Subject: Folding camp stool for next season

Hello,

We supply camping and angling shops, and our customers keep asking for a simple folding camp stool without a back. They carry it to the river or the campsite, sit on it for an hour or two, and put it back in the car. We expect to sell 20,000 a year.

It should carry a person of 100 kg. People drop onto these things, so it must also take 1,600 N on the seat without breaking. We want a seat height between 360 and 450 mm, and at least 240 mm of usable seat each way. Open, it should take up no more than 400 x 400 mm. Folded, it has to slide into our shop rack, whose slots are 560 x 380 x 70 mm. Please keep it under 1.3 kg.

It will stand in wet grass, be put away damp and dry out in the sun. Nothing should rust or come unglued. The ground is rarely level.

Users have cold hands. They should be able to open or fold it by hand with no more than 20 N, with no catch to work and no loose part to lose. It should stay shut while it is carried.

The stool should leave the works at 12 euros or less. It will be made by a joinery works that we know well. They have no money for press or mould tools, and their sewing bench can only stitch flat layers together; nobody there can fold and turn a hem.

Could you let us have a design, and tell us plainly what still needs testing?

Kind regards,
Marta

## Design

**What the brief asks of the structure**

A 100 kg sitter is about 1,000 N, and the overload is 1,600 N. With no catch allowed, the sitter's weight must hold the stool open. The rack slot asks for something that folds flat, and wet grass rules out plain steel and ordinary wood glue.

**Which way to fold**

| Layout | At the brief's limits | Result |
|---|---|---|
| Two crossed frames with a cloth seat | 359 x 343 mm open, and folds flat | Chosen |
| Three crossed legs with a triangular seat | A triangle that holds a 240 mm square has 517 mm sides; a 400 mm square holds only 414 mm | Too large open |
| Board seat with legs hinged below | Straight legs need a stay or catch to stand | Ruled out by the catch |

One frame lies inside the other, and they turn on two pivots on one axis. The cloth comes taut and stops the opening, so its length sets the height: 1 mm more cloth lowers the seat by about 0.8 mm.

**How far the legs lean**

The legs lean 39.5° from the vertical. With the same legs at 30°, the clear span would be 216 mm, below the 240 mm asked. At 45° the inward pull on each rail would rise from about 795 to 960 N. At 39.5° the span is 280 mm and the seat is 404 mm high.

The legs are longer below the pivot than above it. The feet touch the ground 323 mm apart, just outside the rails and their cloth at 320 mm, so on level ground weight on one rail does not tip the stool over it. On a slope it can: the rail's top edge is 140 mm out and 404 mm up, so (162 - 140) / 404, about 3°, is enough. The legs must be longer still below the pivot, to suit a slope that the buyer has yet to name.

**Where 1,000 N goes**

Each rail takes 500 N downward. Moments about the pivot give the inward pull: 500 x (140 + 162) / 190 = 795 N. The cloth therefore pulls √(500² + 795²) = 940 N on each rail. These sums use a centred load and the unloaded shape; as the cloth sags, the frames close a little and the pull falls.

- **Leg at the pivot:** 250 N x 162 mm = 40.5 N·m. The 25 x 17 mm section, less its 5 mm hole, has a modulus of about 1,670 mm³, which gives 24 MPa.
- **Leg tenon:** 397 N x 22 mm = 8.7 N·m on a 13.9 mm round (264 mm³) gives 33 MPa. This is the most heavily stressed wood.
- **Outer rail:** 470 N x 80 mm = 37 N·m with the load spread over the cloth. Bending both ways together gives about 26 MPa.

At 1,600 N the tenon reaches 53 MPa, against roughly 90 MPa for clear, dry oak. Soaked oak keeps about 60% of that, 54 MPa, so a load off the middle could break it. There is little room for a thicker tenon: a 16 mm socket with its 0.5 mm lead-in opens to 17 mm, the full thickness of the leg, and no shoulder would be left at the sides. With a 14 mm socket, 146 mm² of shoulder bears on the rail at 3 MPa. So the leg must be thicker, with leg and tenon sized for an off-centre 1,600 N in soaked oak; each millimetre adds about 36 g to the stool. The rail must be sized with them, as it has only 3.5 mm of wood between socket and groove and a larger socket takes some of that.

Oak suits the joinery works. Beech is about as strong but decays sooner in the damp.

**A pivot that costs little and drags a little**

A shoulder bolt with a locknut could be adjusted, but it costs more to buy and fit. The price aim settles it: a bought semi-tubular rivet of 4.78 mm in a 5 mm hole. Its hollow begins 35.8 mm from the head, and the two legs and spacer take 35 mm, so it is solid through both legs. Each rivet carries half the inward pull, about 400 N, or 22 MPa in shear.

A 1 mm washer keeps the varnished legs apart. A second washer stops the rolled tail from sinking into the wood. The rolled tail gives the drag that keeps the stool shut, but as damp legs dry by 8 points of moisture they shrink by up to 34 x 0.0036 x 8 = 1.0 mm, and the rivet goes slack. Each pivot needs a stack of stainless spring washers that follows this, and more in thicker legs, without going flat or loose, and a longer rivet.

**Holding the cloth without a hem**

A closed sleeve round the rail fails because the inner legs stand under the cloth. Staples on a plain rail face would take all the pull that reaches them through the cloth's own holes. Instead, each end is rolled round an oak strip and stapled into a 9 x 3 mm groove in the rail's lower outer face.

The cloth turns at least 130° round the rail first. At a friction of 0.2, 940 x e^(-0.2 x 2.26) = 600 N reaches the groove. That pull draws the strip against the upper flank and pinches the tail of the cloth. Even if the 24 staple legs took it all, each would carry 25 N.

The duck is woven to its 274 mm width, so both edges are selvedges. A 12 mm tape sewn flat under each one doubles it, which the sewing bench can do.

**Folding into a 70 mm slot**

The inner legs meet the long stretcher after 71°, with 7.8° left between the frames. The stool is then 61 mm thick. The rails are 3 mm apart, with 2 mm of cloth and tape between them. The stretchers sit 164 mm below the pivot; at 130 mm the stool would be 71 mm thick and miss the slot.

**Pieces and how they are made**

| Piece | Material | Process and what it asks |
|---|---|---|
| Leg, 4 alike | Oak | Sawn from moulded strip; tenon and foot turned; both holes bored in one jig. One section all along |
| Outer and inner rail | Oak | Sawn, ends coned, groove routed, sockets bored right through. They differ only in socket spacing |
| Long and short stretcher | Oak | Sawn, a tenon turned on each end. The shoulders set the frame's width |
| Strip, 2 | Oak | Sawn from round-edged lath; no holes |
| Seat | Cotton duck, 0.5 mm | Cut to 383 mm from the roll, as a plain rectangle |
| Tape, rivets, washers, staples | Cotton; stainless steel | Bought in standard sizes |

At 80,000 legs a year, one pattern and one jig are worth having. The wood is varnished, but joints stay bare for water-resistant PVA, with 0.1 mm of play for the glue.

**Order of assembly**

1. Glue each stretcher into its two legs, then glue the rail on their tenons. Clamp the frame flat and square.
2. Nest the frames with the spacer washers between the legs.
3. Push the rivets in from outside, add the clinch washers and roll the tails inside the frame.
4. Sew the tapes on flat and roll each end of the cloth round its strip.
5. Lay the rolls in the grooves and staple them, 12 staples to a rail.

**Check against the brief**

| Target | Verdict |
|---|---|
| Seat height 360 to 450 mm | Met: 404 mm, unloaded |
| Usable seat 240 mm each way | Met: 280 x 274 mm, unloaded |
| Open, 400 x 400 mm | Met: 359 x 343 mm |
| Slot 560 x 380 x 70 mm | Met: about 507 x 343 x 61 mm |
| Under 1.3 kg | To be weighed with the thicker, longer legs: about 1.1 kg without them (1.32 dm³ of oak at 0.75 kg/dm³ is 0.99 kg; cloth and hardware add under 0.1 kg), which leaves room for about 5 mm of thickness at 36 g each, less what the added length weighs |
| 100 kg sitter; 1,600 N without breaking | Not yet met: the sums leave a margin in dry oak for a centred load, but none in soaked oak; a load towards one end of the rails stresses the nearer legs more, and the cloth and its fixing need a load test too |
| 20 N to open or fold; stays shut | Not yet met: the pivots go slack as the wood dries, and both depend on how far the rivet tails are rolled |
| No catch, no loose part | Met: the cloth stops the opening, and every part is glued, riveted, sewn or stapled |
| No press or mould tools; flat sewing only | Met: the wood is sawn, turned, routed and bored, the rivet tails are rolled with a standard bought punch, and the tapes are sewn on flat |
| Damp, no rust, sound glue | To be tested: stainless hardware, varnish and water-resistant glue serve it; the duck and tape must be ordered rot-proofed, as plain cotton put away damp mildews and weakens |
| Uneven ground | Not yet met: weight on one rail tips the stool at about 3° of slope, so the feet must reach further out; they are domed, but the frames have no adjustment, so standing on rough ground is to be tested too |
| 12 euros | Not costed: one leg pattern, riveted pivots, bought hardware and a plain rectangle of cloth serve it; the works must price it with the new legs and spring washers before release |

Besides the tenons and the reach of the feet, one miss and one trade-off remain. There is no spring in the pivot, so its drag changes with the moisture in the wood. The 18 mm stretchers also keep the frames from closing fully parallel, which makes the folded stool thicker than its legs alone would need.

Neither the legs nor the pivots are changed yet in the model that follows, and both hold up its release:

1. Size the legs, tenons and rails together, with the feet far enough out for the agreed slope, then load soaked frames off the middle.
2. Choose the spring washers and rivet to suit those legs, then measure the drag damp and dry.

design.py (build123d, millimetres) builds the pieces and their assembly, and ends with product, the parts list, where each made piece names the folder of its shop programs.

FILE: design.py
"""Folding camp stool: two oak frames that cross on two rivets, and a canvas seat."""
from math import asin, cos, degrees, radians, sin

from build123d import *


LEAN = 39.5  # legs from the vertical, open

# Legs, measured from the pivot
LEG_W, LEG_T, LEG_R = 25, 17, 3
LEG_UP, LEG_DOWN = 216, 270  # to the tenon's shoulder, to the foot
FOOT_D, FOOT_R = 29, 8  # the foot is domed with this radius on this diameter
PIVOT_HOLE = 5
STRETCHER_AT = 164
OUTER_Y = 148  # middle of an outer leg

# Rails
RAIL_L, RAIL_W, RAIL_H, RAIL_R = 343, 27, 20, 4
RAIL_END_D, RAIL_CONE = 18, 7  # the ends are coned at 45 degrees
GROOVE_W = 9
GROOVE_DEPTH = 3

# Stretchers and glued joints
STRETCHER_W, STRETCHER_R = 18, 3
LEG_SOCKET = 12.7
RAIL_SOCKET = 14
GLUE_PLAY = 0.1
LEAD_IN = 0.5  # chamfer on each tenon's end and each socket's mouth

# Seat
SEAT_W = 274  # stool canvas, woven to this width with a selvedge on each side
CLOTH = 0.5  # canvas and tape alike
HEM_W = 12
HEM_T = 2 * CLOTH
THREAD_D, STITCH_IN = 0.6, 6

# Each end of the seat is rolled round a strip and stapled into its groove; its own pull pinches the tail against the flank
STRIP_L, STRIP_W, STRIP_T = 286, 6.5, GROOVE_DEPTH - HEM_T  # half-round edges, flush with the rail
STRIP_R = STRIP_T / 2
TAIL = 0.8  # of canvas, past its last turn round the strip
STAPLES, STAPLE_PITCH = 12, 23  # through both plies and the strip, the outermost through the hems
STAPLE_W, STAPLE_L, WIRE_W, WIRE_T = 12.8, 14, 0.95, 0.65  # type 80

# Pivot: a 3/16 x 1 9/16 inch semi-tubular rivet; stainless like all the hardware, since damp oak eats zinc and steel
RIVET_D, RIVET_L, BORE_DEPTH = 4.78, 39.7, 3.9  # before it is set
HEAD_D, HEAD_H = 9.7, 1.65
TAIL_D, TAIL_H, TAIL_BORE = 7.5, 1.2, 3.6
SPACER_BORE, SPACER_D, SPACER_T = 5.3, 10, 1  # ISO 7089 M5, between the legs
CLINCH_BORE, CLINCH_D, CLINCH_T = 5, 12.7, 1.2  # back-up washer for a 3/16 inch rivet, under the tail

INNER_Y = OUTER_Y - LEG_T - SPACER_T
GRIP = 2 * LEG_T + SPACER_T + CLINCH_T
STAPLE_YS = [(n - (STAPLES - 1) / 2) * STAPLE_PITCH for n in range(STAPLES)]
RAIL_AT = LEG_UP + RAIL_H / 2
STRIP_AT = GROOVE_W / 2 - HEM_T - STRIP_W / 2  # above the rail's axis: the strip is drawn up against the groove's upper flank
SIN, COS = sin(radians(LEAN)), cos(radians(LEAN))
PIVOT_Z = (LEG_DOWN - FOOT_R) * COS + (FOOT_D / 2 - FOOT_R) * SIN + FOOT_R
RIDGE_X = (LEG_UP + RAIL_H - RAIL_R) * SIN - (RAIL_W / 2 - RAIL_R) * COS  # the rails' highest edges, beside the pivot
SEAT_Z = (LEG_UP + RAIL_H - RAIL_R) * COS + (RAIL_W / 2 - RAIL_R) * SIN + RAIL_R  # and above it
# The canvas stops the opening; the folding ends where the inner legs meet the long stretcher.
FOLD = 2 * LEAN - degrees(asin((LEG_W + STRETCHER_W) / 2 / (STRETCHER_AT - STRETCHER_W / 2 + STRETCHER_R)))

# The outer and the inner frame about the pivot, and the outer face of the strip in each one's groove
FRAMES = [Rot(0, 0, turn) * Rot(0, -LEAN, 0) for turn in (0, 180)]
GROOVES = [frame * Pos(-RAIL_W / 2, 0, RAIL_AT + STRIP_AT) * Rot(0, -90, 0) for frame in FRAMES]

ON_FACE = (Align.CENTER, Align.CENTER, Align.MIN)


def make_leg():
    """Along z, with the pivot at the origin and the stretcher toward -y."""
    with BuildPart() as leg:
        with BuildSketch(Plane.XY.offset(-LEG_DOWN)):
            RectangleRounded(LEG_W, LEG_T, LEG_R)
        extrude(amount=LEG_DOWN + LEG_UP)
        with BuildSketch(Plane.XZ) as dome:
            with Locations((0, -LEG_DOWN)):
                Rectangle(FOOT_D / 2, LEG_DOWN + LEG_UP, align=Align.MIN)
            fillet(dome.vertices().group_by(Axis.Y)[0].sort_by(Axis.X)[-1], FOOT_R)
        revolve(axis=Axis.Z, mode=Mode.INTERSECT)
        with Locations((0, 0, LEG_UP)):
            Cylinder((RAIL_SOCKET - GLUE_PLAY) / 2, RAIL_H, align=ON_FACE)
        chamfer(leg.edges().sort_by(Axis.Z)[-1], LEAD_IN)
        with Locations(Plane.XZ.offset(LEG_T / 2)):
            Hole(PIVOT_HOLE / 2)
            with Locations((0, -STRETCHER_AT)):
                CounterSinkHole(LEG_SOCKET / 2, LEG_SOCKET / 2 + LEAD_IN, counter_sink_angle=90)
    return leg.part


def rail(leg_y):
    """Along y, with the sockets along z and the groove toward -x."""
    with BuildPart() as bar:
        with BuildSketch(Plane.XZ):
            RectangleRounded(RAIL_W, RAIL_H, RAIL_R)
            with Locations((-RAIL_W / 2, 0)):
                Rectangle(2 * GROOVE_DEPTH, GROOVE_W, mode=Mode.SUBTRACT)
        extrude(amount=RAIL_L / 2, both=True)
        with BuildSketch() as ends:
            Rectangle(RAIL_END_D / 2 + RAIL_CONE, RAIL_L, align=(Align.MIN, Align.CENTER))
            chamfer(ends.vertices().group_by(Axis.X)[-1], RAIL_CONE)
        revolve(axis=Axis.Y, mode=Mode.INTERSECT)
        with Locations(-Plane.XY.offset(-RAIL_H / 2)), GridLocations(0, 2 * leg_y, 1, 2):
            CounterSinkHole(RAIL_SOCKET / 2, RAIL_SOCKET / 2 + LEAD_IN, counter_sink_angle=90)
    return bar.part


def make_outer_rail():
    return rail(OUTER_Y)


def make_inner_rail():
    return rail(INNER_Y)


def stretcher(leg_y):
    """Along y, with a tenon through the leg at each end."""
    with BuildPart() as bar:
        with BuildSketch(Plane.XZ):
            RectangleRounded(STRETCHER_W, STRETCHER_W, STRETCHER_R)
        extrude(amount=leg_y - LEG_T / 2, both=True)
        with BuildSketch(Plane.XZ):
            Circle((LEG_SOCKET - GLUE_PLAY) / 2)
        extrude(amount=leg_y + LEG_T / 2, both=True)
        edges = bar.edges().sort_by(Axis.Y)
        chamfer([edges[0], edges[-1]], LEAD_IN)
    return bar.part


def make_long_stretcher():
    return stretcher(OUTER_Y)


def make_short_stretcher():
    return stretcher(INNER_Y)


def make_strip():
    """Along y, with its outer face on z = 0."""
    with BuildPart() as strip:
        with BuildSketch(Plane.XZ):
            SlotOverall(STRIP_W, STRIP_T, align=(Align.CENTER, Align.MAX))
        extrude(amount=STRIP_L / 2, both=True)
    return strip.part


def wrap(lift):
    """Straights and arcs, `lift` off the wood: from the seat's middle over the right rail, round the strip and up the groove's flank."""
    corner, roll = RAIL_R + lift, STRIP_R + lift
    flat = STRIP_W - 2 * STRIP_R
    turns = [(corner, LEAN, RAIL_W - 2 * RAIL_R), (corner, 90, RAIL_H / 2 - RAIL_R - STRIP_AT + flat / 2), (roll, 180, flat), (roll, 90, TAIL)]
    with BuildLine(mode=Mode.PRIVATE) as path:
        run = Line((0, SEAT_Z + lift), (RIDGE_X, SEAT_Z + lift))
        for radius, angle, length in turns:
            arc = JernArc(run @ 1, run % 1, radius, -angle)
            run = PolarLine(arc @ 1, length, direction=arc % 1)
    return path.wire()


def ply(lift, width):
    """A band of cloth as it lies on the open stool, with the pivot at the origin."""
    with BuildPart() as band:
        with BuildSketch(Plane.XZ):
            trace(wrap(lift + CLOTH / 2), line_width=CLOTH)
            mirror(about=Plane.YZ)
        extrude(amount=width / 2, both=True)
    return band.part


def make_hem_tape():
    return ply(0, HEM_W)


def make_seat():
    # Between the tapes the canvas lies on the wood, and the staples sink it into the grooves; it is drawn level with its hems
    return ply(CLOTH, SEAT_W)


def make_rivet():
    """As set: the head stands on z = 0, and the hollow tail is rolled over."""
    with BuildPart() as rivet:
        with BuildSketch(Plane.XZ):
            with BuildLine():
                Polyline((0, HEAD_H), (0, BORE_DEPTH - RIVET_L), (TAIL_BORE / 2, BORE_DEPTH - RIVET_L), (TAIL_BORE / 2, -GRIP))
                ThreePointArc((TAIL_BORE / 2, -GRIP), ((TAIL_BORE + TAIL_D) / 4, -GRIP - TAIL_H), (TAIL_D / 2, -GRIP))
                Polyline((TAIL_D / 2, -GRIP), (RIVET_D / 2, -GRIP), (RIVET_D / 2, 0), (HEAD_D / 2, 0))
                TangentArc((0, HEAD_H), (HEAD_D / 2, 0), tangent=(1, 0))
            make_face()
        revolve(axis=Axis.Z)
    return rivet.part


def washer(bore, d, t):
    with BuildPart() as ring:
        Cylinder(d / 2, t, align=ON_FACE)
        Hole(bore / 2)
    return ring.part


def make_spacer_washer():
    return washer(SPACER_BORE, SPACER_D, SPACER_T)


def make_clinch_washer():
    return washer(CLINCH_BORE, CLINCH_D, CLINCH_T)


def make_staple():
    """The crown lies along y on z = 0."""
    with BuildPart() as staple:
        with BuildSketch(Plane.YZ.offset(-WIRE_W / 2)) as wire:
            with Locations((0, WIRE_T)):
                Rectangle(STAPLE_W, STAPLE_L, align=(Align.CENTER, Align.MAX))
            fillet(wire.vertices().group_by(Axis.Y)[-1], WIRE_T)
            Rectangle(STAPLE_W - 2 * WIRE_T, STAPLE_L, align=(Align.CENTER, Align.MAX), mode=Mode.SUBTRACT)
        extrude(amount=WIRE_W)
    return staple.part


if __name__ == "__main__":
    leg, tape, strip, staple = make_leg(), make_hem_tape(), make_strip(), make_staple()
    rivet, spacer, clinch = make_rivet(), make_spacer_washer(), make_clinch_washer()

    pivot = Pos(0, 0, PIVOT_Z)
    outer, inner = [pivot * frame for frame in FRAMES]
    heads = [pivot * Rot(turn, 0, 0) * Pos(0, 0, OUTER_Y + LEG_T / 2) for turn in (90, -90)]

    assembly = Compound(children=[
        *[outer * Rot(0, 0, turn) * Pos(0, OUTER_Y, 0) * leg for turn in (180, 0)],  # Leg
        *[inner * Rot(0, 0, turn) * Pos(0, INNER_Y, 0) * leg for turn in (0, 180)],  # Leg
        outer * Pos(0, 0, RAIL_AT) * make_outer_rail(),  # Outer rail-1
        inner * Pos(0, 0, RAIL_AT) * make_inner_rail(),  # Inner rail-1
        outer * Pos(0, 0, -STRETCHER_AT) * make_long_stretcher(),  # Long stretcher-1
        inner * Pos(0, 0, -STRETCHER_AT) * make_short_stretcher(),  # Short stretcher-1
        *[head * rivet for head in heads],  # Rivet
        *[head * Pos(0, 0, -LEG_T - SPACER_T) * spacer for head in heads],  # Spacer washer
        *[head * Pos(0, 0, -GRIP) * clinch for head in heads],  # Clinch washer
        pivot * make_seat(),  # Seat-1
        *[pivot * Pos(0, side * (SEAT_W - HEM_W) / 2, 0) * tape for side in (-1, 1)],  # Hem tape
        *[pivot * groove * strip for groove in GROOVES],  # Strip
        *[pivot * groove * Pos(0, y, HEM_T) * staple for groove in GROOVES for y in STAPLE_YS],  # Staple
    ])

    outer_staples = [f"Staple-{n + 1}" for n in range(STAPLES)]
    inner_staples = [f"Staple-{n + 1}" for n in range(STAPLES, 2 * STAPLES)]

    oak = {"material": "oak", "finish": "cherry"}
    stainless = {"material": "stainless steel 304", "finish": "stainless steel"}
    cotton = {"material": "fabric", "finish": "#e6dccb fabric"}

    def frame_steps(near, far, stretcher_copy, rail_copy, up):
        return [{"put": [stretcher_copy]},
                {"put": [near], "from": [0, -1, 0], "travel": 30},
                {"put": [far], "from": [0, 1, 0], "travel": 30},
                {"put": [rail_copy], "from": up, "travel": 40}]

    def stitching(y):
        seam = wrap(HEM_T).edges()[:5]
        half = [(-(edge @ 1).X, PIVOT_Z + (edge @ 1).Y, (edge % 1).X, -(edge % 1).Y) for edge in seam[::-1]]
        return ([["outer frame", [x, y, z], [dx, 0, dz]] for x, z, dx, dz in half]
                + [["inner frame", [-x, y, z], [dx, 0, -dz]] for x, z, dx, dz in half[::-1]])

    product = {
        "name": "Folding camp stool",
        "yearly": 20000,
        "pieces": {
            "Leg": {"folder": "leg", **oak},
            "Outer rail": {"folder": "outer_rail", **oak},
            "Inner rail": {"folder": "inner_rail", **oak},
            "Long stretcher": {"folder": "long_stretcher", **oak},
            "Short stretcher": {"folder": "short_stretcher", **oak},
            "Strip": {"folder": "strip", **oak},
            "Seat": {"folder": "seat", **cotton},
            "Hem tape": {"bought": f"cotton twill tape {HEM_W} mm", **cotton},
            "Rivet": {"bought": f"semi-tubular rivet {RIVET_D} x {RIVET_L}", **stainless, "set": True},
            "Spacer washer": {"bought": "ISO7089 M5", **stainless},
            "Clinch washer": {"bought": f"rivet back-up washer {CLINCH_BORE} x {CLINCH_D}", **stainless, "finish": "blackened steel"},  # black-oxide stainless
            "Staple": {"bought": f"upholstery staple type 80, {STAPLE_W} x {STAPLE_L}", **stainless},
        },
        "bodies": {
            "pivots": [f"{piece}-{n}" for piece in ("Rivet", "Spacer washer", "Clinch washer") for n in (1, 2)],
            "outer frame": ["Leg-1", "Leg-2", "Outer rail-1", "Long stretcher-1", "Strip-1", *outer_staples],
            "inner frame": ["Leg-3", "Leg-4", "Inner rail-1", "Short stretcher-1", "Strip-2", *inner_staples],
        },
        "joins": [  # the glue is water-resistant PVA, on bare wood
            *[[leg_copy, bar, "glue"] for leg_copy in ("Leg-1", "Leg-2") for bar in ("Outer rail-1", "Long stretcher-1")],
            *[[leg_copy, bar, "glue"] for leg_copy in ("Leg-3", "Leg-4") for bar in ("Inner rail-1", "Short stretcher-1")],
            *[[f"Rivet-{n}", f"Clinch washer-{n}", "stake"] for n in (1, 2)],
            *[[f"Hem tape-{n}", "Seat-1", "sew"] for n in (1, 2)],
        ],
        "joints": [{"name": "turn", "type": "hinge", "on": "pivots", "moves": "outer frame", "at": [0, 0, PIVOT_Z], "axis": [0, 1, 0],
                    "lifted": True, "holds_by": ["Rivet-1", "Leg-1"]},
                   {"name": "fold", "type": "hinge", "on": "outer frame", "moves": "inner frame", "at": [0, 0, PIVOT_Z], "axis": [0, -1, 0],
                    "range": [0, FOLD], "lifted": True, "holds_by": ["Clinch washer-1", "Leg-3"]}],
        "stops": [{"joint": "fold", "at": FOLD, "between": ["Leg-3", "Long stretcher-1"]},
                  {"joint": "fold", "at": FOLD, "between": ["Leg-4", "Long stretcher-1"]}],
        "slings": [[cloth, "outer frame", "inner frame"] for cloth in ("Seat-1", "Hem tape-1", "Hem tape-2")],
        "cables": [{"d": THREAD_D, "finish": "#f4eee0 fabric", "through": stitching(side * (SEAT_W / 2 - STITCH_IN))} for side in (-1, 1)],
        "order": [
            *frame_steps("Leg-1", "Leg-2", "Long stretcher-1", "Outer rail-1", [-SIN, 0, COS]),
            {"group": "inner", "steps": frame_steps("Leg-3", "Leg-4", "Short stretcher-1", "Inner rail-1", [SIN, 0, COS])},
            {"put": ["@inner"], "from": [COS, 0, SIN], "travel": 400},
            {"put": ["Spacer washer-1", "Spacer washer-2"], "from": [0, 0, 1], "travel": 40},
            {"put": ["Rivet-1"], "from": [0, -1, 0], "travel": 50},
            {"put": ["Rivet-2"], "from": [0, 1, 0], "travel": 50},
            {"put": ["Clinch washer-1"], "from": [0, 1, 0], "travel": 20},
            {"put": ["Clinch washer-2"], "from": [0, -1, 0], "travel": 20},
            {"group": "seat", "steps": [{"put": ["Seat-1"]},
                                        {"put": ["Hem tape-1"], "from": [0, -1, 0], "travel": 20},
                                        {"put": ["Hem tape-2"], "from": [0, 1, 0], "travel": 20},
                                        {"put": ["Strip-1", "Strip-2"], "from": [0, -1, 0], "travel": STRIP_L}]},
            {"put": ["@seat"], "from": [0, -1, 0], "travel": RAIL_L},
            {"put": outer_staples, "from": [-COS, 0, -SIN], "travel": 30},
            {"put": inner_staples, "from": [COS, 0, -SIN], "travel": 30},
        ],
        "show": [{"move": {"fold": angle, "turn": angle / 2}, "seconds": seconds} for angle, seconds in ((FOLD, 2.5), (FOLD, 1), (0, 2.5))],
        "carries": [{"on": ["Seat-1"], "newtons": 1000}],
        "spec": {"size": [360, RAIL_L, 400], "grams": 1100},
    }
